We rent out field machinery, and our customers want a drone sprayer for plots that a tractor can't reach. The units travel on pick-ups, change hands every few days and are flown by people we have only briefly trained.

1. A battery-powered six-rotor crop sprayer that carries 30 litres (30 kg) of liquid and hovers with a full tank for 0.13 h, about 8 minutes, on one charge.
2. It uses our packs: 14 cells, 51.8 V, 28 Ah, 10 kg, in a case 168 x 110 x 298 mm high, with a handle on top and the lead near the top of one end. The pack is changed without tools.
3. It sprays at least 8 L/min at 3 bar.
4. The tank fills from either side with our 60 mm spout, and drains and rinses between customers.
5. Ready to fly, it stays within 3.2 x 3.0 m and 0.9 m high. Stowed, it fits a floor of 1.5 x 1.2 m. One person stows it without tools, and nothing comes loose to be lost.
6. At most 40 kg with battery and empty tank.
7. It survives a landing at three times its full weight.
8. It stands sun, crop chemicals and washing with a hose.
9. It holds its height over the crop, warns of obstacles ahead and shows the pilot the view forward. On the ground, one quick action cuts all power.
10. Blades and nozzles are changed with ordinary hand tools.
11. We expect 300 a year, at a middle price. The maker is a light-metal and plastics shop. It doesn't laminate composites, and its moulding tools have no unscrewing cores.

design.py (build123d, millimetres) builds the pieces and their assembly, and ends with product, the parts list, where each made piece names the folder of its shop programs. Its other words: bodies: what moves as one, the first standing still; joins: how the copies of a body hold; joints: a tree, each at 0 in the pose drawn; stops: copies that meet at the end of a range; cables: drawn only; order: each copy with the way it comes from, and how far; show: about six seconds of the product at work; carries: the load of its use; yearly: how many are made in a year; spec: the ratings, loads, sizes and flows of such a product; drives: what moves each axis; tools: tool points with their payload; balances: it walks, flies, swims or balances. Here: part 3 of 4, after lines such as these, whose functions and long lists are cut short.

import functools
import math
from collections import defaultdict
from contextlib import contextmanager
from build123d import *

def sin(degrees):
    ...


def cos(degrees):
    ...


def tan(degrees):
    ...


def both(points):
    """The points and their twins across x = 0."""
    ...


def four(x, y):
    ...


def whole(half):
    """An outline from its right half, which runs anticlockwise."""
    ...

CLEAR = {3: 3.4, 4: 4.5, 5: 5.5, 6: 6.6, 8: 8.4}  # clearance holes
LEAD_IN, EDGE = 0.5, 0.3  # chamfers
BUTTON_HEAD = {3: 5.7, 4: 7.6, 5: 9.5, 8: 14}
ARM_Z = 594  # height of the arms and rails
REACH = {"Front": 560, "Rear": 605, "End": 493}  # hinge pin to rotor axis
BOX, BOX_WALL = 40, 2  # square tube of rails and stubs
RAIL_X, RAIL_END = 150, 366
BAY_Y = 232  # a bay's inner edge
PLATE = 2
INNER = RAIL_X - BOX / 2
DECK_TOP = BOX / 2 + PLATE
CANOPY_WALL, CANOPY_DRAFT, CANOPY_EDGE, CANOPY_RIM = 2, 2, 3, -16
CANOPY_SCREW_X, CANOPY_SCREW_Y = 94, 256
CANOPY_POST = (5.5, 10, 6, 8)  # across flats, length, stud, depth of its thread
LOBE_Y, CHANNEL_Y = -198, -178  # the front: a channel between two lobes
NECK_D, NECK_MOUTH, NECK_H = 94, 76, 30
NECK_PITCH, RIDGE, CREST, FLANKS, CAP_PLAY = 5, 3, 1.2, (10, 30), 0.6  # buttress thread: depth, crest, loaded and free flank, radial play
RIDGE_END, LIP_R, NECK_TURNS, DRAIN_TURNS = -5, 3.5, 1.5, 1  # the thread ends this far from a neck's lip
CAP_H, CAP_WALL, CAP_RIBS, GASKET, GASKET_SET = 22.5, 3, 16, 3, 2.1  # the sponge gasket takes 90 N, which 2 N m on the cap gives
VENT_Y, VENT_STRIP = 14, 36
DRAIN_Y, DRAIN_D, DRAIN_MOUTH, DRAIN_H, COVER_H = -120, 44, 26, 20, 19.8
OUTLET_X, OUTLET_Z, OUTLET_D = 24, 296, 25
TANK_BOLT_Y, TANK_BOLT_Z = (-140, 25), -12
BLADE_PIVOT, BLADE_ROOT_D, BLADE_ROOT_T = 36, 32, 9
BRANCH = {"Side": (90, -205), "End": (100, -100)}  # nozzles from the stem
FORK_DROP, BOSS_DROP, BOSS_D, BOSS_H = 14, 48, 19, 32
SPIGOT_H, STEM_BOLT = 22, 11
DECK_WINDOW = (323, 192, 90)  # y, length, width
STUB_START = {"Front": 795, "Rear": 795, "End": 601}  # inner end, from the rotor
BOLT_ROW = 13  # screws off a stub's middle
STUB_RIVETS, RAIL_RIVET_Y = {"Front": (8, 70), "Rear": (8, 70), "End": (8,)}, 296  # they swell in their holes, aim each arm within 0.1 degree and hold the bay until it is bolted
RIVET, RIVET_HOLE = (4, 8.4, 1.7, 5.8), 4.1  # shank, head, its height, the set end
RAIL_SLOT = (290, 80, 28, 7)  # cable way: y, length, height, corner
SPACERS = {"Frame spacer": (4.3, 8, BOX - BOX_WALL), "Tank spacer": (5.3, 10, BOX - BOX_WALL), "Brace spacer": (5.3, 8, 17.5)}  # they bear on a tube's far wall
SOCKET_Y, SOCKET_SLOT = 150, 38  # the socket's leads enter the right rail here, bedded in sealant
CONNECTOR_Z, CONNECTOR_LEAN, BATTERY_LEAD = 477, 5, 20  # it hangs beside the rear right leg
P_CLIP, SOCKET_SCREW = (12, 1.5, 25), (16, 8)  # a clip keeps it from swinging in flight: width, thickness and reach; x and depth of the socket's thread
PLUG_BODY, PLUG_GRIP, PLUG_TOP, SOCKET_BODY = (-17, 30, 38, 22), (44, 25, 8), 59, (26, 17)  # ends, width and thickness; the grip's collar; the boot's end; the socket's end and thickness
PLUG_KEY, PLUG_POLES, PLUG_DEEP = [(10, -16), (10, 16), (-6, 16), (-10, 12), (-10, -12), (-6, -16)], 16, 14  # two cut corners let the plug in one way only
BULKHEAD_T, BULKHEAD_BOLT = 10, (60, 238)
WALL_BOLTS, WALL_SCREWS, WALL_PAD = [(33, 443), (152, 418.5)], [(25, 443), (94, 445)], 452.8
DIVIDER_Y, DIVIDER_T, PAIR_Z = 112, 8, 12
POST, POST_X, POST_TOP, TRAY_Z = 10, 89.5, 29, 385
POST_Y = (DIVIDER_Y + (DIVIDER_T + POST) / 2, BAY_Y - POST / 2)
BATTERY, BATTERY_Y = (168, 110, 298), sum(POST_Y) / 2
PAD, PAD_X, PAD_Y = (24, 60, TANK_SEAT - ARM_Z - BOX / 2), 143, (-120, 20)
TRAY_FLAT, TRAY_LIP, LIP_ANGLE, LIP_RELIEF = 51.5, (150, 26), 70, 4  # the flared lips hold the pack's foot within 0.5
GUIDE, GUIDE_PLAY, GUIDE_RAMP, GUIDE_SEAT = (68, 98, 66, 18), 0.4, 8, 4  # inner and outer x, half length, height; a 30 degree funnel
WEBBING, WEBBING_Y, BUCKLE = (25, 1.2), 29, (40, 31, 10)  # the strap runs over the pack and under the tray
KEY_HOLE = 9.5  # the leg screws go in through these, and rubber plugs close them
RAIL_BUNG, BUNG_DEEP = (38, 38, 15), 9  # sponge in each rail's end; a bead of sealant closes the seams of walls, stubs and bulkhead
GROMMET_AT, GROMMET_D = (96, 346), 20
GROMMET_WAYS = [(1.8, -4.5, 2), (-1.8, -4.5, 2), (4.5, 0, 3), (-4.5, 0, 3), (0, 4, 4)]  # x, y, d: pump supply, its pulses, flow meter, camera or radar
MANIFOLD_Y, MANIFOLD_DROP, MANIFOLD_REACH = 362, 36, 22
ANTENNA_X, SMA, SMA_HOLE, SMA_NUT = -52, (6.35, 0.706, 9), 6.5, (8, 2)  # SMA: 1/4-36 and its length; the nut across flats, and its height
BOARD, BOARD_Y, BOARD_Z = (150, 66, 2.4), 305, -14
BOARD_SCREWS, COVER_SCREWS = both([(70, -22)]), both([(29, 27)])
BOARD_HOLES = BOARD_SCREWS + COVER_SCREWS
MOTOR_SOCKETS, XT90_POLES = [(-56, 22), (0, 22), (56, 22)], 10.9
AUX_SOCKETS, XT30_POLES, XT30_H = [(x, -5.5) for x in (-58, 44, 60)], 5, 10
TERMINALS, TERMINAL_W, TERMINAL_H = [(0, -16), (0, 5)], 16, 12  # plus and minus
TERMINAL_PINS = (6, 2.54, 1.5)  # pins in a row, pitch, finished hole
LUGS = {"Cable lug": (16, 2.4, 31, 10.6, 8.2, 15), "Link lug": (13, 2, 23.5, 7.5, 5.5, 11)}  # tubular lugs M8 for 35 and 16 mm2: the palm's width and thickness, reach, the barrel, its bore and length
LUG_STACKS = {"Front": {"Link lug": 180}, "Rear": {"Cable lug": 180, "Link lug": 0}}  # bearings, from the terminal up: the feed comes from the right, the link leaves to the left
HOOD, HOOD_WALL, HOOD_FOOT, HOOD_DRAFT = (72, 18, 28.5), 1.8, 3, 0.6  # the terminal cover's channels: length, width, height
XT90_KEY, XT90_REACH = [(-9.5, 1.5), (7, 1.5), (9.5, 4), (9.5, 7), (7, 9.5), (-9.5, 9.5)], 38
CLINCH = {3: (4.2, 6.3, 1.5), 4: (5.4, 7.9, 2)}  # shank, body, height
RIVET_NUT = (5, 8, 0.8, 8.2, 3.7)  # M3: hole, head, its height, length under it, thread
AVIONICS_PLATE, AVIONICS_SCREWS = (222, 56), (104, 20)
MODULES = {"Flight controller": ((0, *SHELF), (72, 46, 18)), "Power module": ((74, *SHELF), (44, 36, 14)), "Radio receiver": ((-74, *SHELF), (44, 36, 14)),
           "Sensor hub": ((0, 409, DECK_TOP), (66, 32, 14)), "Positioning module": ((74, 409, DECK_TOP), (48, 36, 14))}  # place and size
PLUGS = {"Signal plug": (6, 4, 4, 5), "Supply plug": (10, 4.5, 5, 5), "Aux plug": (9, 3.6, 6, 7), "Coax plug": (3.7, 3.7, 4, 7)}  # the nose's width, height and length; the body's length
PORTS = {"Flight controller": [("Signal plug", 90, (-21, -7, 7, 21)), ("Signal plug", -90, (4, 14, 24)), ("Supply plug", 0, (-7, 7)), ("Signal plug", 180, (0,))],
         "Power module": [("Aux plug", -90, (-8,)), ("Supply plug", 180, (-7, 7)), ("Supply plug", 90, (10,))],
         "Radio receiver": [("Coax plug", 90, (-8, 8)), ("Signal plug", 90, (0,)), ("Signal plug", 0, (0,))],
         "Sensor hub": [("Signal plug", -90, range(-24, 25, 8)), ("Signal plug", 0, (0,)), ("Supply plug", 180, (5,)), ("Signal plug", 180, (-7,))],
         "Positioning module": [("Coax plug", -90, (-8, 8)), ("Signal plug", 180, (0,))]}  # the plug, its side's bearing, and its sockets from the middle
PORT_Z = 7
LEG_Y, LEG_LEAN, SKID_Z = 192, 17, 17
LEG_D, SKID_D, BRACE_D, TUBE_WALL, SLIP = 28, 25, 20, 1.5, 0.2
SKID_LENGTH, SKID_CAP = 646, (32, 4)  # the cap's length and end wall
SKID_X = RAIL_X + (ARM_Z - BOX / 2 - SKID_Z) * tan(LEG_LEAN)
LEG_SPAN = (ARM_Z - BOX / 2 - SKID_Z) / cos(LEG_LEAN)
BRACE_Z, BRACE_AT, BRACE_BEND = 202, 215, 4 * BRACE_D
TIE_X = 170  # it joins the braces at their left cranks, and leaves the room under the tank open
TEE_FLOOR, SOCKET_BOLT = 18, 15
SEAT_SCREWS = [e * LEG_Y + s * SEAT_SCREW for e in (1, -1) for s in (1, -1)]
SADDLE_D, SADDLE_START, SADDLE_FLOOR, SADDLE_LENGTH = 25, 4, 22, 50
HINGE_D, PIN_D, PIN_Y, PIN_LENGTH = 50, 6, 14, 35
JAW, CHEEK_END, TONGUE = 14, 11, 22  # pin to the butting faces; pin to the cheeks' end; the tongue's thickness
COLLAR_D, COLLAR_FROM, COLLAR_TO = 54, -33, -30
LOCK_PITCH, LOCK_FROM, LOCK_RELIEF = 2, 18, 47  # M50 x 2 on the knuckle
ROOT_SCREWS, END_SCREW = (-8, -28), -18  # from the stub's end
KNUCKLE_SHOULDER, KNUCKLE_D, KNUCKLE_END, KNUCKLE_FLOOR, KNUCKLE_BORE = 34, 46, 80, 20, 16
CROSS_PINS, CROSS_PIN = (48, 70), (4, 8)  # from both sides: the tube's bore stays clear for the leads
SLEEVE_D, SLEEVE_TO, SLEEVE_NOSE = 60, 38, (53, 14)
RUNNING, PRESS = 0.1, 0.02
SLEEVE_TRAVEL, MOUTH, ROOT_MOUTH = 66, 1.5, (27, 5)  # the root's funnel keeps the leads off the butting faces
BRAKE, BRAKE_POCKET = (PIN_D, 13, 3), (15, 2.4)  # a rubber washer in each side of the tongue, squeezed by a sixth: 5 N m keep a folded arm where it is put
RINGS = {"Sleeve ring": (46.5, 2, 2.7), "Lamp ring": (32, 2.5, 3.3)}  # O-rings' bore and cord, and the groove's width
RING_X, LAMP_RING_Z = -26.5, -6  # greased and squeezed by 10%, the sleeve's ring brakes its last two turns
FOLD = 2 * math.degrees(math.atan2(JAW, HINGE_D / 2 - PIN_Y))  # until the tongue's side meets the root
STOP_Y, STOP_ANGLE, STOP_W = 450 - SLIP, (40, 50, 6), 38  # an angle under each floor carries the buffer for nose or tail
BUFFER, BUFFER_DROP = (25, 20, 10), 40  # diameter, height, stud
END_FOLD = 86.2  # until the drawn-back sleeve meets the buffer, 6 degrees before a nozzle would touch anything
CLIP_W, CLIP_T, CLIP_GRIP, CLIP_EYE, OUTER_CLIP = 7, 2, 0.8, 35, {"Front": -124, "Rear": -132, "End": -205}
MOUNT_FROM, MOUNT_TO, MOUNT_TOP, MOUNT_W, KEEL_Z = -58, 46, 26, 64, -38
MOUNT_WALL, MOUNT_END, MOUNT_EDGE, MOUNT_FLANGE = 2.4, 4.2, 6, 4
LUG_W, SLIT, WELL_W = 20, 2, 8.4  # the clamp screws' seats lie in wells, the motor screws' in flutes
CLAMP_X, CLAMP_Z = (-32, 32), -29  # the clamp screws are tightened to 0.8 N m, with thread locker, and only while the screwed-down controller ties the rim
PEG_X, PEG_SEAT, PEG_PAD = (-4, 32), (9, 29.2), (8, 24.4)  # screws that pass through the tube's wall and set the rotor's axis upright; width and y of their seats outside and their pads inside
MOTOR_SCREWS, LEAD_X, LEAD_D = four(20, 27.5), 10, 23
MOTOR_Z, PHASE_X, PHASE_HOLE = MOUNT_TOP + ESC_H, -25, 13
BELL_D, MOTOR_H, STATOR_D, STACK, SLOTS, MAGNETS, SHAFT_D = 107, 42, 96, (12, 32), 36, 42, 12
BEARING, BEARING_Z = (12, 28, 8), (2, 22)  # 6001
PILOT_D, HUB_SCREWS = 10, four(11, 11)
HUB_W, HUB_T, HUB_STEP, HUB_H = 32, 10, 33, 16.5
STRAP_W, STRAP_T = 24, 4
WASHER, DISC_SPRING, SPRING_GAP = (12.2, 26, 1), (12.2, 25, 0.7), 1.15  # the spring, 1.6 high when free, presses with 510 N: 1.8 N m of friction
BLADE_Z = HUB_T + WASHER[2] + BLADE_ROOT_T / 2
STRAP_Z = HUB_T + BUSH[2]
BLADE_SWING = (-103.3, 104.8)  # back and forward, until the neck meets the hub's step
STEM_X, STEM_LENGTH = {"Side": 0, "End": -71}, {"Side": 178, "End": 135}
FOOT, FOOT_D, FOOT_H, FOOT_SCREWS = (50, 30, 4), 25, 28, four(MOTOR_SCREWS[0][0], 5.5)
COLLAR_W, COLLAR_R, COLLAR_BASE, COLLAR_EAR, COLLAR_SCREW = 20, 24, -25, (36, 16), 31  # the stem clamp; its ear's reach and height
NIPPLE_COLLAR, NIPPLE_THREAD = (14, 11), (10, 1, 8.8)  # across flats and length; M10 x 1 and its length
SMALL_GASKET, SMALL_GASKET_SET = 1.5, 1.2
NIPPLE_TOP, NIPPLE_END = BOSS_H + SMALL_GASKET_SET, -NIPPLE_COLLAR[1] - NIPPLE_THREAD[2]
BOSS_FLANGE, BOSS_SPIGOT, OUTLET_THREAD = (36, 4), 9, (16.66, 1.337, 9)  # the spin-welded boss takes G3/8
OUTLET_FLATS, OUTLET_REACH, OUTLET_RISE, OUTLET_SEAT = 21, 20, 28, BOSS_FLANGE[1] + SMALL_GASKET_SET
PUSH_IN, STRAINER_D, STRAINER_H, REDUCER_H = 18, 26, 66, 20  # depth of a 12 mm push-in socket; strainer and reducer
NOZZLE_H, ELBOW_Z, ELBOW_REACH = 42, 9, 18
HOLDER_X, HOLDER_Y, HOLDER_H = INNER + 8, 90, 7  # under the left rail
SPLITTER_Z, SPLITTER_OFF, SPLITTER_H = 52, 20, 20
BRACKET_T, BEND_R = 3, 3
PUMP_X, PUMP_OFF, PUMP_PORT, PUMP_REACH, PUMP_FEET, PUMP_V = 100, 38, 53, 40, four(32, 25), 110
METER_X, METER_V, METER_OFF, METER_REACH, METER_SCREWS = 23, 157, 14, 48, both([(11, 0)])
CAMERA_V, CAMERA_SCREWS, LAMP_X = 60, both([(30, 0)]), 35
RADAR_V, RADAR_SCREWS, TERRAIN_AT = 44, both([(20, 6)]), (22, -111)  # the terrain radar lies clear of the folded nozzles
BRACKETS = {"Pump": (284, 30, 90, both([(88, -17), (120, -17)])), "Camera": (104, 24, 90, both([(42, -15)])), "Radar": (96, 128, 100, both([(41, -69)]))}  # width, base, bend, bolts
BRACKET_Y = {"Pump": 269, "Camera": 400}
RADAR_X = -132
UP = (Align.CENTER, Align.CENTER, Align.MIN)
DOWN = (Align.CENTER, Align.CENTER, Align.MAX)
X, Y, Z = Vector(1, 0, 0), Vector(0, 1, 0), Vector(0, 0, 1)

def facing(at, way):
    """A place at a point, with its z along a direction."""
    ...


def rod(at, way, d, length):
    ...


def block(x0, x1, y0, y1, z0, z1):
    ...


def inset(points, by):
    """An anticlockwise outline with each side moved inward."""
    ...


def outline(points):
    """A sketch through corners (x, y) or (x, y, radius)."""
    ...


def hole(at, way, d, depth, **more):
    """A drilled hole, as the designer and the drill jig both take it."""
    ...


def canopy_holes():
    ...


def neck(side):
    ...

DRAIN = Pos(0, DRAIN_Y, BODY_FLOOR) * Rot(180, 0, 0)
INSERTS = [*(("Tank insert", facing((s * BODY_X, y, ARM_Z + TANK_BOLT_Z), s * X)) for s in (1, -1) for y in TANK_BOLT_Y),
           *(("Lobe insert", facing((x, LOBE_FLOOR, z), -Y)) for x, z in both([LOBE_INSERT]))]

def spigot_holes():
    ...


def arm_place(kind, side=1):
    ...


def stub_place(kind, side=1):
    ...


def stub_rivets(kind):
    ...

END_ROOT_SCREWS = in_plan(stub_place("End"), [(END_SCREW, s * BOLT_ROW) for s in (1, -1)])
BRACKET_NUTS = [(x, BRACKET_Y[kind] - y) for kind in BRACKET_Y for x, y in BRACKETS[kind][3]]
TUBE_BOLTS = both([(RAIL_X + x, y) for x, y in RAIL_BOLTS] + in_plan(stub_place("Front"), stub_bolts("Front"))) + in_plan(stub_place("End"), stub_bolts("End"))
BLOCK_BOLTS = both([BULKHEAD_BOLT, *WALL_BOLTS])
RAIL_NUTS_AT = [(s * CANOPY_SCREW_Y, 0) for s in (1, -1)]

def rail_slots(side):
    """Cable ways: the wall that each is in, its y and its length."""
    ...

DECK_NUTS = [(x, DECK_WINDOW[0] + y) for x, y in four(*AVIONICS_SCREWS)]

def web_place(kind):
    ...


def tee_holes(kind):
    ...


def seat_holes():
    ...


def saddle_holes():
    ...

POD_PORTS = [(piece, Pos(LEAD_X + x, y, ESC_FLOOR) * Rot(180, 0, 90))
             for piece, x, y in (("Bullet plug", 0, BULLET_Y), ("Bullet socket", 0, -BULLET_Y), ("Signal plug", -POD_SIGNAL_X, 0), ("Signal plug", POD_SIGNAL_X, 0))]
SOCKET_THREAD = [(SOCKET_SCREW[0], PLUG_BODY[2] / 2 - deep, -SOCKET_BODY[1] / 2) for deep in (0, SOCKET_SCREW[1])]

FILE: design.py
def make_battery_socket():
    """Mouth at z = 0, with a ledge for the plug's latch; its leads leave toward +x."""
    (start, _, wide, _), (end, thick) = PLUG_BODY, SOCKET_BODY
    with BuildPart() as part:
        add(block(start, end, -wide / 2, wide / 2, -thick, 0))
        fillet(part.edges().filter_by(Axis.Z), 6)
        fillet(part.faces().sort_by(Axis.Z)[0].edges(), 3)
        extrude(Plane.XZ * outline([(start - 1, -5), (start, -5), (start, -1), (start - 1, -4)]), amount=7, both=True)
        extrude(outline(PLUG_KEY), amount=PLUG_DEEP, dir=-Z, mode=Mode.SUBTRACT)
        add(rod(SOCKET_THREAD[0], -Y, 3, SOCKET_SCREW[1]), mode=Mode.SUBTRACT)
    return part.part


def make_socket_clip():
    (wide, thick, reach), r = P_CLIP, LEG_D / 2
    with BuildPart() as part:
        Cylinder(r + thick, wide)
        add(block(-reach - wide / 2, 0, -r - thick, thick - r, -wide / 2, wide / 2))
        fillet(part.edges().filter_by(Axis.Y).group_by(Axis.X)[0], wide / 3)
        Cylinder(r, wide, mode=Mode.SUBTRACT)
        add(rod((-reach, 0, 0), -Y, CLEAR[3], LEG_D), mode=Mode.SUBTRACT)
    return part.part


def make_battery_plug():
    """A right-angle plug with a grip collar and a boot; a finger lifts the latch by its tail."""
    (start, end, wide, thick), (*collar, long) = PLUG_BODY, PLUG_GRIP
    latch = [(1, 18), (-3, 18, 3), (-3, -8), (-6, -13), (-4.5, -14), (-1.2, -9), (-0.3, -5.1), (-1.2, -5.1), (-1.2, 15, 1), (1, 15)]
    with BuildPart() as part:
        add(block(start, end + long / 2, -wide / 2, wide / 2, 0, thick))
        fillet(part.edges().filter_by(Axis.Z).group_by(Axis.X)[0], 6)
        fillet(part.faces().sort_by(Axis.Z)[-1].edges(), 3)
        with BuildSketch(Plane.YZ.offset(end)), Locations((0, thick / 2)):
            RectangleRounded(*collar, 6)
        extrude(amount=long)
        for x, size, corner in ((end + long, (wide, thick), 6), (PLUG_TOP, (thick, thick), BATTERY_LEAD / 2)):
            with BuildSketch(Plane.YZ.offset(x)), Locations((0, thick / 2)):
                RectangleRounded(*size, corner)
        loft()
        extrude(outline(inset(PLUG_KEY, RUNNING)), amount=PLUG_DEEP, dir=-Z)
        extrude(Pos(start, 0) * (Plane.XZ * outline(latch)), amount=6, both=True)
    return part.part


def make_motor_socket():
    """XT90, lying on the board with its mouth at +y."""
    with BuildPart() as part:
        add(block(-11, 11, -6, 20, 0, 11))
        extrude(Plane.XZ.offset(-20) * outline(inset(XT90_KEY, PRESS / 2)), amount=10, dir=-Y, mode=Mode.SUBTRACT)
    return part.part


def make_motor_plug():
    with BuildPart() as part:
        add(block(-11, 11, 20, XT90_REACH, 0, 11))
        extrude(Plane.XZ.offset(-20) * outline(XT90_KEY), amount=10, dir=-Y)
    return part.part


def make_aux_socket():
    with BuildPart() as part:
        Box(10.2, 5.2, XT30_H, align=UP)
        add(Pos(0, 0, XT30_H) * plug_nose("Aux plug"), mode=Mode.SUBTRACT)
    return part.part


def make_power_terminal():
    """Its square pins are drawn round"""
    count, grid, pin = TERMINAL_PINS
    with BuildPart() as part:
        Box(TERMINAL_W, TERMINAL_W, TERMINAL_H, align=UP)
        with GridLocations(grid, grid, count, count):
            Cylinder(pin / 2 + PRESS, 3.5, align=DOWN)
        add(rod((0, 0, TERMINAL_H), -Z, 8, TERMINAL_H - 1), mode=Mode.SUBTRACT)
    return part.part


def tubular_lug(kind):
    wide, thick, reach, d, bore, barrel = LUGS[kind]
    with BuildPart() as part:
        with BuildSketch():
            Circle(wide / 2)
            Rectangle(wide / 2, wide, align=(Align.MIN, Align.CENTER))
            Circle(CLEAR[8] / 2, mode=Mode.SUBTRACT)
        extrude(amount=thick)
        for x, across, high, corner in ((wide / 2, wide, thick, thick / 5), (reach - barrel, d, d, d / 2 - 0.02)):  # the flat palm opens into the barrel
            with BuildSketch(Plane.YZ.offset(x)), Locations((0, high / 2)):
                RectangleRounded(across, high, corner)
        loft()
        add(rod((reach, 0, d / 2), -X, d, barrel))
        add(rod((reach, 0, d / 2), -X, bore, barrel), mode=Mode.SUBTRACT)
    return part.part


def make_cable_lug():
    return tubular_lug("Cable lug")


def make_link_lug():
    return tubular_lug("Link lug")


def port_place(long, wide, bearing, across):
    """A socket in a module's side, with z pointing out."""
    return Rot(0, 0, bearing) * Plane(((wide if bearing % 180 else long) / 2, across, PORT_Z), x_dir=Y, z_dir=X).location


def plug_nose(kind, tight=0):
    """What goes into the socket, below z = 0; two cut corners key it."""
    wide, high, long, _ = PLUGS[kind]
    w, h = (wide + tight) / 2, (high + tight) / 2
    if kind == "Coax plug":
        return rod((0, 0, 0), -Z, 2 * w, long)
    return Solid.extrude(outline(whole([(w, -h), (w, h - 1), (w - 1, h)])).face(), -Z * long)


def small_plug(kind):
    wide, high, _, long = PLUGS[kind]
    with BuildPart() as part:
        if kind == "Coax plug":
            Cylinder((high + 1.5) / 2, long, align=UP)
        else:
            Box(wide + 1, high + 1.5, long, align=UP)
        add(plug_nose(kind, PRESS))
    return part.part


def case(long, wide, high):
    """A cased unit that lies on z = 0."""
    with BuildPart(mode=Mode.PRIVATE) as part:
        with BuildSketch():
            RectangleRounded(long, wide, 5)
        extrude(amount=high)
        chamfer(part.faces().sort_by(Axis.Z)[-1].edges(), 1.5)
    return part.part


def module(name):
    size = MODULES[name][1]
    with BuildPart() as part:
        add(case(*size))
        add([port_place(*size[:2], bearing, across) * plug_nose(kind) for kind, bearing, row in PORTS[name] for across in row], mode=Mode.SUBTRACT)
    return part.part


def radar(long, wide, high):
    with BuildPart() as part:
        add(case(long, wide, high))
        with BuildSketch(Plane.XY.offset(high)):  # the radome lies inside a bezel
            RectangleRounded(long - 10, wide - 10, 2)
        extrude(amount=-1, mode=Mode.SUBTRACT)
        add([rod((x, y, 0), Z, 3, 8) for x, y in RADAR_SCREWS], mode=Mode.SUBTRACT)
    return part.part


def make_camera():
    with BuildPart() as part:
        with BuildSketch():
            SlotOverall(104, 32)
            RectangleRounded(38, 38, 5)
        extrude(amount=26)
        with Locations((0, 0, 26)):
            Cylinder(10, 7, align=UP)
            with Locations(*both([(LAMP_X, 0)])):
                Cylinder(12, 4, align=UP)
                Cylinder(7, 4, align=UP, mode=Mode.SUBTRACT)
        add([rod((x, y, 0), Z, 3, 8) for x, y in CAMERA_SCREWS], mode=Mode.SUBTRACT)
    return part.part


def turned(*profile):
    with BuildPart() as part:
        revolve(Plane.XZ * outline(list(profile)), Axis.Z)
    return part.part


def make_camera_lamp():
    return turned((0, 0), (7, 0), (7, 5, 2), (0, 6))


def antenna(*outside):
    """z = 0 is the stub's face; it screws onto its socket, down to the nut."""
    d, _, long = SMA
    return turned((0, long + 0.5), (d / 2, long + 0.5), (d / 2, SMA_NUT[1]), (outside[0][0], SMA_NUT[1]), *outside)


def make_positioning_antenna():
    return antenna((10, 7), (14, 9), (13.5, 33, 4), (0, 33))


def make_whip_antenna():
    return antenna((5.5, 16), (4, 20), (4, 100, 2), (0, 100))


def make_antenna_socket():
    """It comes through the stub's wall from inside; its lead leaves toward -x."""
    (d, _, long), (flats, high) = SMA, SMA_NUT
    with BuildPart() as part:
        with BuildSketch(Plane.XY.offset(-BOX_WALL)):
            RegularPolygon(flats / 2, 6, major_radius=False)
        extrude(amount=-high)
        add([rod((0, 0, -BOX_WALL), Z, d, BOX_WALL + long), block(-3, 3, -3, 3, -10, -BOX_WALL - high)])
    return part.part


def make_antenna_nut():
    with BuildPart() as part:
        with BuildSketch():
            RegularPolygon(SMA_NUT[0] / 2, 6, major_radius=False)
            Circle(SMA[0] / 2, mode=Mode.SUBTRACT)
        extrude(amount=SMA_NUT[1])
    return part.part


def make_grommet():
    """Its membrane closes round each lead."""
    r = GROMMET_D / 2
    flange = [(r, 0), (r + 2.5, 0, 0.8), (r + 2.5, 2, 0.8), (r - 2.5, 2, 0.4), (r - 2.5, -0.5), (0, -0.5)]
    with BuildPart() as part:
        revolve(Plane.XZ * outline([*((x, -PLATE - z, *edge) for x, z, *edge in reversed(flange)), *flange]), Axis.Z)
        add([rod((x, y, 0), -Z, d, PLATE) for x, y, d in GROMMET_WAYS], mode=Mode.SUBTRACT)
    return part.part


def make_rail_plug():
    r = KEY_HOLE / 2
    return turned((0, -BOX_WALL - 1.2), (r - 0.5, -BOX_WALL - 1.2), (r + 0.6, -BOX_WALL), (r, -BOX_WALL), (r, 0), (r + 2, 0), (r + 1.5, 1), (0, 1))


def slot_grommet(long):
    """z = 0 is the middle of the rail's wall."""
    high, corner = RAIL_SLOT[2:]
    with BuildPart() as part:
        for grown, half, mode in ((1.5, BOX_WALL / 2 + 1, Mode.ADD), (2, BOX_WALL / 2, Mode.SUBTRACT), (0, BOX_WALL / 2, Mode.ADD), (-1.5, BOX_WALL, Mode.SUBTRACT)):
            with BuildSketch():
                RectangleRounded(long + 2 * grown, high + 2 * grown, corner + grown)
            extrude(amount=half, both=True, mode=mode)
    return part.part


# ================================================================ standard parts

def washer(bore, outside, thick):
    return turned((bore / 2, 0), (outside / 2, 0), (outside / 2, thick), (bore / 2, thick))

def make_disc_spring():
    bore, outside, thick = DISC_SPRING
    return turned((outside / 2, 0), (outside / 2, thick), (bore / 2, SPRING_GAP), (bore / 2, SPRING_GAP - thick))


def pad(long, wide, thick):
    with BuildPart() as part:
        Box(long, wide, thick, align=UP)
    return part.part


def dowel(d, length):
    r, c = d / 2, d / 10
    return turned((0, 0), (r - c, 0), (r, c), (r, length - c), (r - c, length), (0, length))


def screw(m, length, button=False):
    """ISO 4762, or ISO 7380 with a button head."""
    head, high, key = (BUTTON_HEAD[m], 0.55 * m, {3: 2, 4: 2.5, 5: 3, 8: 5}[m]) if button else ({3: 5.5, 4: 7, 5: 8.5, 8: 13}[m], m, {3: 2.5, 4: 3, 5: 4, 8: 6}[m])
    crown = [(head / 2, 0.15 * high), (0.42 * head, 0.6 * high), (0.25 * head, high)] if button else [(head / 2, 0.9 * high), (0.45 * head, high)]
    with BuildPart() as part:
        revolve(Plane.XZ * outline([(0, -length), (0.38 * m, -length), (m / 2, 0.12 * m - length), (m / 2, 0), (head / 2, 0), *crown, (0, high)]), Axis.Z)
        with BuildSketch(Plane.XY.offset(high)):
            RegularPolygon(key / 2, 6, major_radius=False)
        extrude(amount=-0.55 * high, mode=Mode.SUBTRACT)
    return part.part


def clinch_nut(m):
    shank, body, high = CLINCH[m]
    return turned((m / 2, -0.9), (shank / 2, -0.9), (shank / 2, 0), (body / 2, 0), (body / 2, high), (m / 2, high))


def make_rivet_nut():
    """z = 0 is the face of the tube; the fold behind the wall is left out"""
    (d, head, high, length, threaded), r = RIVET_NUT, 1.5
    return turned((r, -length), (d / 2 - EDGE, -length), (d / 2, EDGE - length), (d / 2, 0), (head / 2, 0), (head / 2, high), (r + EDGE, high),
                  (r + EDGE, threaded - length), (r, threaded - length))


def make_blind_rivet():
    """As set through floor and tube."""
    (d, head, high, bulb), r, grip = RIVET, RIVET_HOLE / 2, PLATE + BOX_WALL
    return turned((0, -grip - d), (d / 2, -grip - d), (bulb / 2, -grip - 1.5), (bulb / 2, -grip), (r, -grip), (r, 0), (head / 2, 0), (head / 2, 0.6), (1.2, high), (1.2, 0.5), (0, 0.5))


def make_canopy_post():
    flats, long, stud, deep = CANOPY_POST
    with BuildPart() as part:
        with BuildSketch():
            RegularPolygon(flats / 2, 6, major_radius=False)
        extrude(amount=long)
        Cylinder(1.5, stud, align=DOWN)
        add(rod((0, 0, long), -Z, 3, deep), mode=Mode.SUBTRACT)
    return part.part


def o_ring(name):
    bore, cord, _ = RINGS[name]
    with BuildPart() as part:
        Torus((bore + cord) / 2, cord / 2)
    return part.part


def lock_nut(m):
    """ISO 10511."""
    flats = {3: 5.5, 4: 7}[m]
    with BuildPart() as part:
        with BuildSketch():
            RegularPolygon(flats / 2, 6, major_radius=False)
        extrude(amount=0.8 * m)
        Cylinder(0.46 * flats, m + 1, align=UP)
        Cylinder(m / 2, m + 1, align=UP, mode=Mode.SUBTRACT)
    return part.part


# ================================================================ where each copy goes, in the order of assembly

PLACES, BODIES = defaultdict(list), defaultdict(list, frame=[])
ORDER, JOINS, JOINTS, STOPS, DRIVES, CABLES = [], [], [], [], [], []
WORLD = Pos(0, 0, 0)
BAYS = {"Front": Pos(0, 0, ARM_Z) * Rot(0, 0, 180), "Rear": Pos(0, 0, ARM_Z)}
# bay, kind, side within the bay, hand of the propeller, and the propeller's bearing
ARMS = {"nose": ("Front", "End", 0, 1, -7), "front left": ("Front", "Front", -1, -1, 66), "rear left": ("Rear", "Rear", 1, 1, -75),
        "tail": ("Rear", "End", 0, -1, -2), "rear right": ("Rear", "Rear", -1, 1, 59), "front right": ("Front", "Front", 1, -1, -67)}
STOWED = {}  # for each arm, the joints that are set before it folds


def spot(frame, x=0, y=0, z=0):
    return [round(v, 4) for v in (frame * Pos(x, y, z)).position]


def heading(frame, way):
    return [round(v, 6) for v in ((frame * Pos(*way)).position - frame.position).normalized()]


def copy_of(piece, place, body="frame"):
    PLACES[piece].append(place)
    BODIES[body].append(f"{piece}-{len(PLACES[piece])}")
    return BODIES[body][-1]


def step(names, frame, way, travel, **more):
    ORDER.append({"put": names, "from": heading(frame, way), "travel": travel, **more})


def put(piece, place, way=Z, travel=40, body="frame", join=None):
    """One copy, which comes from a direction of its own; join is (the other copy, how)."""
    name = copy_of(piece, place, body)
    step([name], place, way, travel)
    if join:
        JOINS.append([name, *join])
    return name


def drive_in(piece, frame, points, way, body="frame"):
    """Screws or nuts that bear at these points and come from one direction."""
    names = [copy_of(piece, frame * facing(p, way), body) for p in points]
    step(names, frame, way, 8 + (int(piece.rpartition("x")[2]) if "screw" in piece else 10))
    return names


def by_way_of(*moves):
    """The last step takes these moves, counted from its place outward."""
    ORDER[-1] = {"put": ORDER[-1]["put"], "path": [[round(v, 3) for v in move] for move in moves]}


def drop_spacers(spacer, frame, points, way):
    step([copy_of(spacer, frame * facing(p, -way)) for p in points], frame, way, SPACERS[spacer][2] + 8)


def on_spacers(piece, spacer, frame, points, way):
    drop_spacers(spacer, frame, points, way)
    drive_in(piece, frame, points, way)


def bolt_through(piece, frame, holes, body="frame"):
    for h in holes:
        at, way = Vector(h["at"]), Vector(h["along"])
        drive_in(piece, frame, [at], -way, body)
        drive_in(f"Lock nut {piece.split()[-1][:2]}", frame, [at + way * h["depth"]], way, body)


@contextmanager
def built_aside(name, frame, way, travel):
    first = len(ORDER)
    yield
    ORDER[first:] = [{"group": name, "steps": ORDER[first:]}]
    step([f"@{name}"], frame, way, travel)


def level(points, z):
    return [(x, y, z) for x, y in points]


def joint(name, on, moves, frame, way=Z, kind="hinge", **more):
    JOINTS.append({"name": name, "type": kind, "on": on, "moves": moves, "at": spot(frame), "axis": heading(frame, way), **more})


def arm_frames(name):
    """An arm's own frame, and its hinge's: side arms fold toward the tank, nose and tail downward."""
    bay, kind, side = ARMS[name][:3]
    arm = BAYS[bay] * arm_place(kind, side)
    return arm, arm * Pos(-REACH[kind], 0) * Rot({0: -90, 1: 180, -1: 0}[side], 0, 0)


def build_landing_gear():
    put("Front brace", Pos(0, -LEG_Y, BRACE_Z))
    saddles = [Pos(TIE_X, e * LEG_Y, BRACE_Z) * Rot(90 * e, 0, 0) for e in (-1, 1)]
    with built_aside("tie", WORLD, Y, 30):
        put("Tie", saddles[0] * Pos(0, 0, SADDLE_FLOOR))
        for place in saddles:
            put("Tie saddle", place, -Z)
            bolt_through("Button screw M4x35", place, saddle_holes()[:1])
    put("Rear brace", Pos(0, LEG_Y, BRACE_Z), Y)
    for place in saddles:
        on_spacers("Button screw M5x30", "Brace spacer", place, [(0, 0, -BRACE_D / 2)], -Z)
    for side in (1, -1):
        legs = [Pos(side * SKID_X, y, SKID_Z) * Rot(0, 0, 90 - 90 * side) * Rot(0, -LEG_LEAN, 0) for y in (-LEG_Y, LEG_Y, 0)]
        for leg in legs[:2]:
            knee, seat = leg * Plane((0, 0, BRACE_AT), x_dir=-Y, z_dir=-X).location, leg * Pos(0, 0, LEG_SPAN)
            with built_aside(f"leg {len(PLACES['Leg']) + 1}", leg, X, 45):
                strut = put("Leg", leg * Pos(0, 0, TEE_FLOOR))
                if side < 0 < leg.position.Y:
                    put("Socket clip", LEG_CLIP, Z, 100, join=(strut, "clamp"))
                put("Brace tee", knee, -Y, BRACE_AT + 10)
                put("Skid tee", leg, -Z)
                put("Leg seat", seat)
                for length, place, holes in ((45, knee, tee_holes("Brace")[1:2]), (40, leg, tee_holes("Skid")[2:]), (45, seat, seat_holes()[:1])):
                    bolt_through(f"Button screw M4x{length}", place, holes)
            bolt_through("Button screw M4x35", knee, tee_holes("Brace")[2:])
        skid = put("Skid", legs[2] * Rot(90, 0, 0) * Pos(0, 0, -SKID_LENGTH / 2), Z, SKID_LENGTH)
        for leg, turn in zip(legs, (90, -90)):
            bolt_through("Button screw M4x40", leg, tee_holes("Skid")[1:2])
            put("Skid cap", legs[2] * Rot(turn, 0, 0) * Pos(0, 0, SKID_LENGTH / 2), join=(skid, "press"))


def build_frame():
    middle = BAYS["Rear"]
    for side, piece in ((1, "Left rail"), (-1, "Right rail")):
        place = middle * Pos(side * RAIL_X, 0)
        beam = RAILS[side] = put(piece, place)
        for e in (1, -1):
            put("Rail bung", place * facing((0, e * (RAIL_END - BUNG_DEEP), 0), e * Y), Z, 15, join=(beam, "press"))
        for wall, y, length in rail_slots(side):
            put("Socket grommet" if length == SOCKET_SLOT else "Slot grommet", place * Plane((wall * (BOX - BOX_WALL) / 2, y, 0), x_dir=Y, z_dir=wall * X).location, Z, 12, join=(beam, "snap"))
        for y, z in RAIL_NUTS_AT:
            RAIL_NUTS[side, y] = put("Rivet nut M3", place * facing((side * BOX / 2, y, z), side * X), Z, 15, join=(beam, "crimp"))
        drive_in("Cap screw M5x12", place, [(0, y, BOX_WALL - BOX / 2) for y in SEAT_SCREWS], Z)
        ORDER[-1]["travel"] += BOX
        for y in SEAT_SCREWS:
            put("Rail plug", place * Pos(0, y, BOX / 2), Z, 10, join=(beam, "snap"))
    put("Divider", middle * Pos(0, DIVIDER_Y), travel=50)
    for side in (1, -1):
        on_spacers("Cap screw M4x50", "Frame spacer", middle, [(side * (INNER + BOX), DIVIDER_Y, s * PAIR_Z) for s in (1, -1)], side * X)
    for bay in BAYS.values():
        put("Bulkhead", bay * Pos(0, BAY_Y), travel=50)
    for y, head, way in ((POST_Y[0], DIVIDER_Y - DIVIDER_T / 2, -Y), (POST_Y[1], BAY_Y + BULKHEAD_T, Y)):
        for side in (1, -1):
            put("Battery post", middle * Pos(side * POST_X, y), -way, 20)
        drive_in("Cap screw M4x16", middle, [(x, head, z) for x, z in four(POST_X, PAIR_Z)], way)
    tray = Pos(0, BATTERY_Y, TRAY_Z - PLATE)
    put("Battery tray", tray, -Z)
    drive_in("Cap screw M4x10", tray, level(four(POST_X, POST_Y[1] - BATTERY_Y), 0), -Z)


def board_top(end):
    return BAYS[end] * Pos(0, BOARD_Y, BOARD_Z + BOARD[2])


def antenna_places(side):
    """Above and below a front stub; x runs outward along it."""
    return [BAYS["Front"] * stub_place("Front", side) * Rot(turn, 0, 0) * Pos(ANTENNA_X, 0, BOX / 2) for turn in (0, 180)]


def rivet(frame, points, *held):
    """From below, through a floor and a tube."""
    JOINS.extend([name, other, "crimp"] for name in drive_in("Blind rivet", frame, level(points, -DECK_TOP), -Z) for other in held)


def build_stub(name, sheet):
    end, kind, side = ARMS[name][:3]
    place, hinge = BAYS[end] * stub_place(kind, side), arm_frames(name)[1]
    with built_aside(f"{name} stub", place, Z, 60):
        beam = put(f"{kind} stub", place)
        for seat in antenna_places(side) * (kind == "Front"):
            put("Antenna socket", seat)
            by_way_of(Vector(heading(seat, -Z)) * (BOX_WALL + SMA[2] + 1), Vector(heading(seat, X)) * (10 - ANTENNA_X))
            put("Antenna nut", seat, Z, 15)
        ROOTS[name] = put("Hinge root", hinge, X, 45)
        put("Sleeve ring", hinge * facing((RING_X, 0, 0), X), Z, 45, join=(ROOTS[name], "snap"))
        for s in (1, -1) * (kind != "End"):
            drive_in("Cap screw M4x10", place, [(x, y, s * BOX / 2) for x in ROOT_SCREWS for y in (BOLT_ROW, -BOLT_ROW)], s * Z)
    rivet(place, stub_rivets(kind), sheet, beam)


def build_bay(end):
    """Stubs and walls are fixed to the floor on the bench, and the floor to the rails, before the deck and its bolts go on."""
    bay = BAYS[end]
    under = bay * Pos(0, 0, -DECK_TOP)
    with built_aside(f"{end.lower()} floor", bay, -Z, 60):
        sheet = put(f"{end} floor", under)
        for x, y in BOARD_HOLES:
            put("Standoff M3x8", under * Pos(x, BOARD_Y + y), -Z, 15, join=(sheet, "press"))
        if end == "Front":
            for x, y in both([GROMMET_AT]):
                put("Grommet", under * Pos(x, y, PLATE), -Z, 15, join=(sheet, "snap"))
            for x, y in BRACKET_NUTS:
                put("Clinch nut M4", under * Pos(x, y, PLATE), Z, 15, join=(sheet, "press"))
        for name in (name for name in ARMS if ARMS[name][0] == end):
            build_stub(name, sheet)
        for turn in (0, 180):
            put("Corner wall", bay * Rot(0, turn, 0), Z * cos(turn), 50)
        drive_in("Button screw M3x8", under, level(both(WALL_SCREWS), 0), -Z)
        angle = under * Pos(0, STOP_Y) * Rot(180, 0, 0)
        put("Fold stop", angle)
        drive_in("Cap screw M4x16", under, level(END_ROOT_SCREWS, -STOP_ANGLE[2]), -Z)
        BUFFERS[end] = put("Fold buffer", angle * facing((0, 0, BUFFER_DROP), -Y), Z, 15)
        put("Manifold", under * Pos(0, MANIFOLD_Y), -Z)
        drive_in("Button screw M4x12", under, [(0, MANIFOLD_Y, PLATE)], Z)
    for side, beam in RAILS.items():
        rivet(BAYS["Rear"], [(side * RAIL_X, RAIL_RIVET_Y * heading(bay, Y)[1])], sheet, beam)
    drop_spacers("Frame spacer", bay, level(TUBE_BOLTS, BOX / 2), Z)
    with built_aside(f"{end.lower()} deck", bay, Z, 40):
        deck = put("Deck", bay * Pos(0, 0, BOX / 2))
        for x, y in DECK_NUTS * (end == "Front"):
            put("Clinch nut M3", bay * facing((x, y, BOX / 2), -Z), Z, 15, join=(deck, "press"))
    drive_in("Cap screw M4x55", bay, level(TUBE_BOLTS + BLOCK_BOLTS, DECK_TOP), Z)
    drive_in("Lock nut M4", bay, level(TUBE_BOLTS + BLOCK_BOLTS, -DECK_TOP), -Z)
    ORDER[-1]["travel"] += STOP_ANGLE[1]
    drive_in("Button screw M4x12", bay, level(END_ROOT_SCREWS, DECK_TOP), Z)
    put(f"{end} bay seal", bay * Pos(0, 0, DECK_TOP), join=(deck, "glue"))


def lug_place(end, kind, terminal):
    stack = list(LUG_STACKS[end])
    below = sum(LUGS[other][1] for other in stack[:stack.index(kind)])
    return board_top(end) * Pos(*terminal, TERMINAL_H + below) * Rot(0, 0, LUG_STACKS[end][kind])


def build_board(end):
    """It goes in through the deck's window, so it is changed with the frame left whole. The arms' leads are plugged in here, and threaded outward."""
    bay, top = BAYS[end], board_top(end)
    outward = Vector(heading(bay, Y))
    with built_aside(f"{end.lower()} board", bay, Z, 60):
        board = put("Distribution board", bay * Pos(0, BOARD_Y, BOARD_Z))
        sockets = {piece: [put(piece, top * Pos(*p), Z, 20, join=(board, how)) for p in points]
                   for piece, points, how in (("Power terminal", TERMINALS, "press"), ("Motor socket", MOTOR_SOCKETS, "solder"), ("Aux socket", AUX_SOCKETS, "solder"))}
    by_way_of(Z * 3, outward * 12, Z * 50)
    drive_in("Button screw M3x8", top, level(BOARD_SCREWS, 0), Z)
    for p, held in zip(MOTOR_SOCKETS, sockets["Motor socket"]):
        put("Motor plug", top * Pos(*p), join=(held, "press"))  # sprung contacts hold each plug, which pulls out by hand
        by_way_of(outward * 10.5, Z * 14, outward * -12, Z * 40)
    for terminal in TERMINALS:
        for kind in LUG_STACKS[end]:
            put(kind, lug_place(end, kind, terminal))
    drive_in("Cap screw M8x12", top, level(TERMINALS, TERMINAL_H + sum(LUGS[kind][1] for kind in LUG_STACKS[end])), Z)
    put("Terminal cover", top)
    drive_in("Button screw M3x12", top, level(COVER_SCREWS, HOOD_FOOT), Z)
    for p, held in zip(AUX_SOCKETS * (end == "Front"), sockets["Aux socket"]):
        put("Aux plug", top * Pos(*p, XT30_H), Z, 14, join=(held, "press"))


def spray_frames(name):
    """The stem's foot, the Y bracket and the hose splitter of an arm."""
    arm, end = arm_frames(name)[0], ARMS[name][1] == "End"
    style = "End" if end else "Side"
    top = arm * Pos(STEM_X[style], 0, COLLAR_BASE if end else KEEL_Z) * Rot(0, 0, 90 * end)
    fork = top * Pos(0, 0, -FOOT[2] - STEM_LENGTH[style])
    return style, top * Rot(180, 0, 0), fork, fork * Pos(0, 0, SPLITTER_Z) * Rot(0, 0, 90 if end else 120 if "left" in name else -120)


def build_spray_head(name, body):
    arm = arm_frames(name)[0]
    style, foot, fork, splitter = spray_frames(name)
    with built_aside(f"{name} spray head", arm, -Z, 40):
        put(f"{style} Y bracket", fork, body=body)
        for x in BRANCH[style]:
            boss = fork * Pos(x, 0, -BOSS_DROP - BOSS_H) * Rot(0, 0, 180 * (x < 0))
            nipple = boss * Pos(0, 0, -SMALL_GASKET_SET)
            put("Nipple washer", nipple, -Z, 10, body)
            put("Nozzle nipple", nipple, -Z, 50, body)
            put("Nozzle elbow", boss * Pos(0, 0, BOSS_H) * Rot(0, 0, 180), Z, 20, body)
            put("Nozzle gasket", nipple * Pos(0, 0, NIPPLE_END - SMALL_GASKET), -Z, 10, body)
            valve = nipple * Pos(0, 0, -NIPPLE_COLLAR[1])
            step([copy_of("Nozzle body", valve, body), copy_of("Nozzle cap", valve * Pos(0, 0, -NOZZLE_H), body)], boss, -Z, 20)
        stem = put(f"{style} stem", fork * Rot(0, 0, 90), body=body)
        bolt_through("Button screw M4x30", fork * Rot(0, 0, 180 * ("left" in name)), spigot_holes(), body)  # its head lies on the hoses' side
        put("Hose splitter", splitter, Z, STEM_LENGTH[style], body, (stem, "clamp"))
        put("Stem foot", foot, -Z, 30, body)
        bolt_through("Button screw M4x35", foot, [hole((0, -FOOT_D / 2, FOOT[2] + STEM_BOLT), Y, CLEAR[4], FOOT_D)], body)
    drive_in("Button screw M4x12", foot, level(FOOT_SCREWS, FOOT[2]), Z, body)


def build_arm(name):
    end, kind, _, hand, bearing = ARMS[name]
    (arm, hinge), body, rotor = arm_frames(name), f"{name} arm", f"{name} rotor"
    with built_aside(body, hinge, X, 60):
        knuckle = put("Hinge knuckle", hinge, body=body)
        boom = put(f"{kind} arm tube", arm, X, 70, body, (knuckle, "glue"))
        for s in (1, -1):
            for x in CROSS_PINS:
                put("Cross pin", hinge * facing((x, s * (KNUCKLE_D / 2 - CROSS_PIN[1]), 0), s * Y), Z, 15, body, (knuckle, "press"))
            brake = put("Fold washer", hinge * facing((0, PIN_Y, s * (TONGUE / 2 - BRAKE_POCKET[1])), s * Z), Z, 20, body, (knuckle, "glue"))
    put("Hinge pin", hinge * Pos(0, PIN_Y, -PIN_LENGTH / 2), Z, 50, join=(ROOTS[name], "press"))
    sleeve = put("Lock sleeve", hinge, X, REACH[kind] + 90, f"{name} sleeve")
    clips = [put("Hose clip", arm * Pos(x, 0) * Rot(0, 90, 0), Z, MOUNT_TO + 10 - x, body, (boom, "press")) for x in clip_stations(kind)]
    if kind == "End":
        put("Stem clamp", arm * Pos(STEM_X[kind], 0), X, 140, body, (boom, "clamp"))
        drive_in("Cap screw M4x16", arm, [(STEM_X[kind], COLLAR_SCREW, COLLAR_EAR[1] / 2)], Z, body)
    put("Motor mount", arm, X, 115, body, (boom, "clamp"))
    put("Lead bush", arm * Pos(LEAD_X, 0, MOUNT_TOP), Z, 20, body, (boom, "press"))
    for s in (1, -1):
        drive_in("Button screw M4x12", arm, [(x, s * PEG_SEAT[1], 0) for x in PEG_X], s * Y, body)
    tip = arm * Pos(MOUNT_TO, 0) * Rot(0, 90, 0)
    with built_aside(f"{name} lamp", tip, Z, 20):
        lamp = put("Arm lamp", tip, body=body)
        JOINS.append([put("Lamp ring", tip * Pos(0, 0, LAMP_RING_Z), -Z, 12, body, (lamp, "snap")), boom, "press"])
    seat = arm * Pos(0, 0, MOUNT_TOP)
    with built_aside(f"{name} controller", arm, Z, 30):
        controller = [copy_of(piece, seat, body) for piece in ("Controller case", "Controller board")]
        step(controller, arm, Z, 30)
        for piece, place in POD_PORTS:
            put(piece, seat * place, Z, 15, body, (controller[1], "press"))
    motor = arm * Pos(0, 0, MOTOR_Z)
    bell = Pos(motor.position) * Rot(0, 0, bearing)
    fixed = [copy_of(piece, motor, body) for piece in ("Motor base", "Motor stator", "Motor winding")] + [copy_of("Motor bearing", motor * Pos(0, 0, z), body) for z in BEARING_Z]
    moving = [copy_of(piece, bell, rotor) for piece in ("Motor bell", "Motor magnets")]
    step(fixed + moving, arm, Z, 30)
    drive_in("Cap screw M4x30", arm, level(MOTOR_SCREWS, MOUNT_TOP - MOUNT_FLANGE), -Z, body)
    drive_in("Cap screw M4x20", arm, [(x, -LUG_W / 2, CLAMP_Z) for x in CLAMP_X], -Y, body)
    build_spray_head(name, body)

    hub = bell * Pos(0, 0, MOTOR_H)
    out = heading(arm, X)
    square = (math.degrees(math.atan2(out[1], out[0])) - bearing) % 180 - 90  # turns the hub across the arm
    unscrewed = SLEEVE_TRAVEL / LOCK_PITCH * 360
    STOWED[name] = {f"{name} lock": unscrewed, rotor: round(square, 1)}
    halves = [knuckle, ROOTS[name]]
    fold, rest = (END_FOLD, [sleeve, BUFFERS[end]]) if kind == "End" else (round(FOLD, 1), halves)
    joint(f"{name} fold", "frame", body, hinge * Pos(0, PIN_Y), range=[0, fold], after=STOWED[name], holds_by=[brake, ROOTS[name]])
    joint(f"{name} lock", body, f"{name} sleeve", hinge, X, "screw", pitch=LOCK_PITCH, range=[0, unscrewed], comes_out=True)  # eight turns free it, then it slides
    joint(rotor, body, rotor, bell)
    STOPS.extend({"joint": f"{name} fold", "at": at, "between": pair} for at, pair in ((0, halves), (fold, rest)))
    STOPS.extend({"joint": f"{name} lock", "at": at, "between": [sleeve, other]} for at, other in ((0, ROOTS[name]), (unscrewed, clips[0])))
    DRIVES.append({"joint": rotor, "by": [fixed[0], moving[0]], "rated": 5, "peak": 8.6, "speed": 3600 * 6})  # 0.095 N m/A; at 90 A the propeller reaches 3,600 rpm and 210 N

    carrier = put("Propeller hub", hub, body=rotor)
    drive_in("Cap screw M4x25", hub, level(HUB_SCREWS, HUB_H), Z, rotor)
    for k in (1, 2):
        pivot, wing = hub * Rot(0, 0, 180 * k) * Pos(BLADE_PIVOT, 0), f"{name} blade {k}"
        put("Pivot bush", pivot * Pos(0, 0, HUB_T), body=rotor)
        put("Blade washer", pivot * Pos(0, 0, HUB_T), body=rotor)
        held = put("Blade CCW" if hand > 0 else "Blade CW", pivot * Pos(0, 0, BLADE_Z), body=wing)
        grip = put("Blade washer", pivot * Pos(0, 0, BLADE_Z + BLADE_ROOT_T / 2), body=rotor)
        put("Disc spring", pivot * Pos(0, 0, STRAP_Z - SPRING_GAP), body=rotor)
        swing = sorted(hand * a for a in BLADE_SWING)
        joint(wing, rotor, wing, pivot * Pos(0, 0, BLADE_Z), range=swing, holds_by=[grip, held])
        STOPS.extend({"joint": wing, "at": at, "between": [held, carrier]} for at in swing)
        STOWED[name][wing] = math.copysign(90, Vector(out).cross(Vector(heading(pivot, X))).Z)
    put("Hub strap", hub * Pos(0, 0, STRAP_Z), body=rotor)
    drive_in("Cap screw M8x25", hub, level(both([(BLADE_PIVOT, 0)]), STRAP_Z + STRAP_T), Z, rotor)


def clip_stations(kind):
    """The inner clip grips with some 14 N, and also stops the 1.3 N sleeve."""
    return SLEEVE_TO + SLEEVE_TRAVEL - REACH[kind], OUTER_CLIP[kind]


def hung(kind):
    return Pos(0, -BRACKET_Y[kind], ARM_Z - DECK_TOP) * Rot(0, 180, 0)


def on_web(kind, x, v):
    """On the forward face of a bracket under the front bay; y points down."""
    return hung(kind) * web_place(kind) * Pos(x, v, BRACKET_T)


def pump_place(side):
    return Pos((on_web("Pump", -side * PUMP_X, PUMP_V) * Pos(0, 0, PUMP_OFF)).position)


def meter_place(side):
    """Behind the pump bracket's web."""
    return on_web("Pump", -side * METER_X, METER_V) * Pos(0, 0, -BRACKET_T) * Rot(0, 180, 0)


def build_underside():
    for kind in BRACKET_Y:
        put(f"{kind} bracket", hung(kind), Z, 30)
        drive_in("Button screw M4x8", hung(kind), level(BRACKETS[kind][3], BRACKET_T), Z)
    step([copy_of("Camera", CAMERA), *(copy_of("Camera lamp", CAMERA * Pos(s * LAMP_X, 0, 26)) for s in (1, -1))], CAMERA, Y, 40)
    drive_in("Button screw M3x10", CAMERA, level(CAMERA_SCREWS, -BRACKET_T), -Z)
    for side, name in ((1, "left pump"), (-1, "right pump")):
        place, meter = pump_place(side), meter_place(side)
        step([copy_of("Flow meter", meter), *(copy_of("Meter barb", meter * Pos(0, 0, METER_OFF) * Rot(turn, 0, 0)) for turn in (90, -90))], meter, Z, 30)
        drive_in("Button screw M3x10", meter, level(METER_SCREWS, -BRACKET_T), -Z)
        unit = [copy_of("Pump body", place), copy_of("Pump rotor", place, name)]
        step(unit, place, -Y, 50)
        drive_in("Button screw M4x12", place, [(x, PUMP_OFF + BRACKET_T, z) for x, z in PUMP_FEET], Y)
        put("Pump reducer", place * facing((side * PUMP_REACH, 0, PUMP_PORT), side * X), Z, PUSH_IN + 4, join=(unit[0], "press"))  # gripped by the port's collet
        joint(name, "frame", name, place)
        DRIVES.append({"joint": name, "by": unit, "rated": 0.2, "peak": 0.35, "speed": 3500 * 6})
    with built_aside("radars", WORLD, -Z, 40):
        put("Radar bracket", RADAR_BASE)
        for piece, place in (("Obstacle radar", RADAR), ("Terrain radar", TERRAIN)):
            put(piece, place, Z, 20)
            drive_in("Button screw M3x10", place, level(RADAR_SCREWS, -BRACKET_T), -Z)
    bolt_through("Button screw M4x30", RADAR_BASE, [hole((x, y, BRACKET_T + BRACE_D), -Z, CLEAR[4], BRACKET_T + BRACE_D) for x, y in BRACKETS["Radar"][3]])


def build_avionics():
    shelf = BAYS["Front"] * Pos(0, DECK_WINDOW[0], DECK_TOP)
    sheet = put("Avionics plate", shelf)
    drive_in("Button screw M3x6", shelf, level(four(*AVIONICS_SCREWS), PLATE), Z)
    for piece, (at, size) in MODULES.items():
        place = BAYS["Front"] * Pos(*at)
        unit = put(piece, place, join=(sheet if at[2] > DECK_TOP else "Deck-1", "glue"))  # on double-sided foam tape, which peels off
        for kind, bearing, row in PORTS[piece]:
            for across in row:
                put(kind, place * port_place(*size[:2], bearing, across), Z, PLUGS[kind][2] + 0.5, join=(unit, "press"))  # latched
    for side in (1, -1):
        for piece, place in zip(("Positioning antenna", "Whip antenna"), antenna_places(side)):
            put(piece, place, Z, 20)


def screw_on(body, place, turns):
    """What was put last runs on a neck's thread."""
    ORDER[-1].update(lead=NECK_PITCH, at=spot(place))
    joint(body, "frame", body, place, Z, "screw", pitch=NECK_PITCH, range=[0, turns * 360], comes_out=True)


def build_outlet(side, tank):
    """All of it is fitted from outside."""
    place = outlet(side)
    put("Outlet boss", place, join=(tank, "weld"))
    put("Outlet gasket", place * Pos(0, 0, BOSS_FLANGE[1]))
    elbow = put("Tank outlet", place)
    put("Suction strainer", strainer_place(side), Z, PUSH_IN + 4, join=(elbow, "press"))  # the elbow's collet grips its stem


def build_covers():
    mouth = Pos(0, BATTERY_Y, ARM_Z + POST_TOP)
    for turn in (0, 180):
        put("Battery guide", mouth * Rot(0, 0, turn))
    drive_in("Button screw M4x12", mouth, level(four(POST_X, POST_Y[1] - BATTERY_Y), GUIDE_SEAT), Z)
    for end, bay in BAYS.items():
        aft = 1 if end == "Rear" else -1
        for s in (1, -1):
            pad_place = bay * facing((s * CANOPY_SCREW_X, WALL_PAD, 0), Y)
            put("Canopy washer", pad_place * Pos(0, 0, CANOPY_POST[1]), Z, 10, join=(put("Canopy post", pad_place, Z, 15), "glue"))
            put("Canopy washer", bay * facing((s * (INNER + BOX + RIVET_NUT[2]), CANOPY_SCREW_Y, 0), s * X), Z, 10, join=(RAIL_NUTS[s * aft, aft * CANOPY_SCREW_Y], "glue"))
        put(f"{end} canopy", bay, Z, 220)
        for h in canopy_holes():
            way = Vector(h["along"])
            drive_in("Button screw M3x10" if way.Y else "Button screw M3x12", bay, [Vector(h["at"]) + way * (-CANOPY_RIM - BUTTON_HEAD[3] / 2) * tan(CANOPY_DRAFT)], -way)


def build_tank_and_battery():
    for s in (1, -1):
        for y in PAD_Y:
            put("Rubber pad", Pos(s * PAD_X, y, ARM_Z + BOX / 2), join=(RAILS[s], "glue"))
        put("Hose holder", Pos(HOLDER_X, s * HOLDER_Y, ARM_Z - BOX / 2) * Rot(0, 180, 0), Z, 15, join=(RAILS[1], "glue"))
    with built_aside("tank", WORLD, Z, 450):
        tank = put("Tank", WORLD)
        for piece, place in INSERTS:
            put(piece, place, Z, 20, join=(tank, "weld"))
        for s in (1, -1):
            build_outlet(s, tank)
            lid, place = "left cap" if s > 0 else "right cap", neck(s) * Pos(0, 0, NECK_H + GASKET_SET)
            with built_aside(lid, place, Z, 20):
                cap = put("Filler cap", place, body=lid)
                put("Cap gasket", place * Pos(0, 0, -GASKET), -Z, 25, lid)
                put("Cap vent", place * Pos(0, -VENT_Y) * Rot(0, 0, -90), Z, 15, lid, (cap, "snap"))
            screw_on(lid, place, NECK_TURNS)
        place = DRAIN * Pos(0, 0, DRAIN_H + GASKET_SET)
        with built_aside("drain cover", place, Z, 20):
            put("Drain cover", place, body="drain cover")
            put("Drain gasket", place * Pos(0, 0, -GASKET), -Z, 25, "drain cover")
        screw_on("drain cover", DRAIN, DRAIN_TURNS)
    for s in (1, -1):
        on_spacers("Button screw M5x50", "Tank spacer", WORLD, [(s * (INNER + BOX), y, ARM_Z + TANK_BOLT_Z) for y in TANK_BOLT_Y], s * X)
    corners = four((BATTERY[0] - PAD[1]) / 2, TRAY_FLAT - LIP_RELIEF / 2 - PAD[0] / 2)  # the weight comes down beside the posts
    cushions = [put("Rubber pad", Pos(x, BATTERY_Y + y, TRAY_Z) * Rot(0, 0, 90), join=("Battery tray-1", "glue")) for x, y in corners]
    pack = put("Battery", Pos(0, BATTERY_Y, TRAY_Z + PAD[2]), Z, 420)
    JOINS.extend([pack, cushion, "rests"] for cushion in cushions)
    top = Pos(0, BATTERY_Y + WEBBING_Y, TRAY_Z + PAD[2] + BATTERY[2])
    put("Strap buckle", top, Z, 20)
    strap = copy_of("Battery strap", top)
    ORDER.append({"put": [strap], "in_place": "threaded"})
    JOINS.extend([[strap, pack, "tie"], [strap, "Battery tray-1", "tie"]])
    held = put("Battery socket", CONNECTOR)
    drive_in("Button screw M3x10", CLIP_TAB, [(0, 2 * P_CLIP[1], 0)], Y)
    put("Battery plug", CONNECTOR, Z, 25, join=(held, "snap"))


ROOTS, RAILS, RAIL_NUTS, BUFFERS = {}, {}, {}, {}

LEG_CLIP = Pos((CONNECTOR_Z - SKID_Z) * tan(LEG_LEAN) - SKID_X, LEG_Y, CONNECTOR_Z) * Rot(0, LEG_LEAN, 0)
CLIP_TAB = LEG_CLIP * Pos(-P_CLIP[2], -LEG_D / 2 - P_CLIP[1])
CONNECTOR = Pos(CLIP_TAB.position) * Rot(0, CONNECTOR_LEAN - 90, 0) * Pos(-SOCKET_SCREW[0], -PLUG_BODY[2] / 2, SOCKET_BODY[1] / 2)
CAMERA = on_web("Camera", 0, CAMERA_V)
RADAR_BASE = Pos(RADAR_X, BRACKETS["Radar"][3][0][1] - LEG_Y, BRACE_Z - BRACE_D / 2 - BRACKET_T) * Rot(0, 0, 180)
RADAR = RADAR_BASE * web_place("Radar") * Pos(0, RADAR_V) * Rot(0, 180, 0)
TERRAIN = RADAR_BASE * Pos(*TERRAIN_AT) * Rot(0, 180, 0)


def outlet(side):
    return Plane((side * OUTLET_X, CHANNEL_Y, OUTLET_Z), x_dir=Z, z_dir=-Y).location


def strainer_place(side):
    return outlet(side) * facing((OUTLET_RISE, 0, OUTLET_REACH), X)


build_landing_gear()
build_frame()
for bay_name in BAYS:
    build_bay(bay_name)
    build_board(bay_name)
build_underside()
build_avionics()
for arm_name in ARMS:
    build_arm(arm_name)
build_covers()
build_tank_and_battery()


# ================================================================ leads and hoses

RED, BLACK, HOSE = "red rubber", "black rubber", "#e6e6e2 plastic"
BRAID_D, IN_BRAID = 13, {"minus": (2.8, -1.2), "plus": (-2.8, -1.2), "signal": (0, 3)}  # a braided sleeve round each arm's leads, and their places in it
COIL_START, COIL_R, COIL_PITCH, COIL_TURNS = -45, 11, 115, 2


def through(frame, *points, body="frame"):
    """Points of a run, each a place and a direction in that frame."""
    return [[body, spot(frame, *at), heading(frame, way)] for at, way in points]


def run(d, finish, *stretches):
    CABLES.append({"d": d, "finish": finish, "through": [point for stretch in stretches for point in stretch]})


def port(piece, way, across=0, kind="Signal plug"):
    """The back of a plug in an avionics module, as a point of the front bay."""
    at, size = MODULES[piece]
    return Vector(at) + Vector(way.X * size[0] / 2, way.Y * size[1] / 2, PORT_Z) + way * PLUGS[kind][3] + Z.cross(way) * across


def down_the_arm(name, y=0, z=0):
    """The sleeved bundle's way through tube, hinge and stub; y and z place a lead in it.
    Two springy turns in the tube hold 38 mm: they give the 26 mm that a fold draws out, and take them back."""
    kind, arm = ARMS[name][1], arm_frames(name)[0]
    pin = -REACH[kind]
    coil = [((COIL_START - k * COIL_PITCH / 4, y + COIL_R * sin(90 * k), z - COIL_R * cos(90 * k)), (-COIL_PITCH / math.tau, COIL_R * cos(90 * k), COIL_R * sin(90 * k)))
            for k in range(1, 4 * COIL_TURNS)]
    ends = [((x, y, z - COIL_R), -X) for x in (COIL_START + 10, COIL_START - COIL_TURNS * COIL_PITCH - 10)]
    return [*through(arm, ends[0], *coil, ends[1], ((pin + KNUCKLE_END, y, z), -X), ((pin, y, z), -X), body=f"{name} arm"),
            *through(arm, ((pin + COLLAR_TO, y, z), -X), ((30 - STUB_START[kind], y, z), -X))]
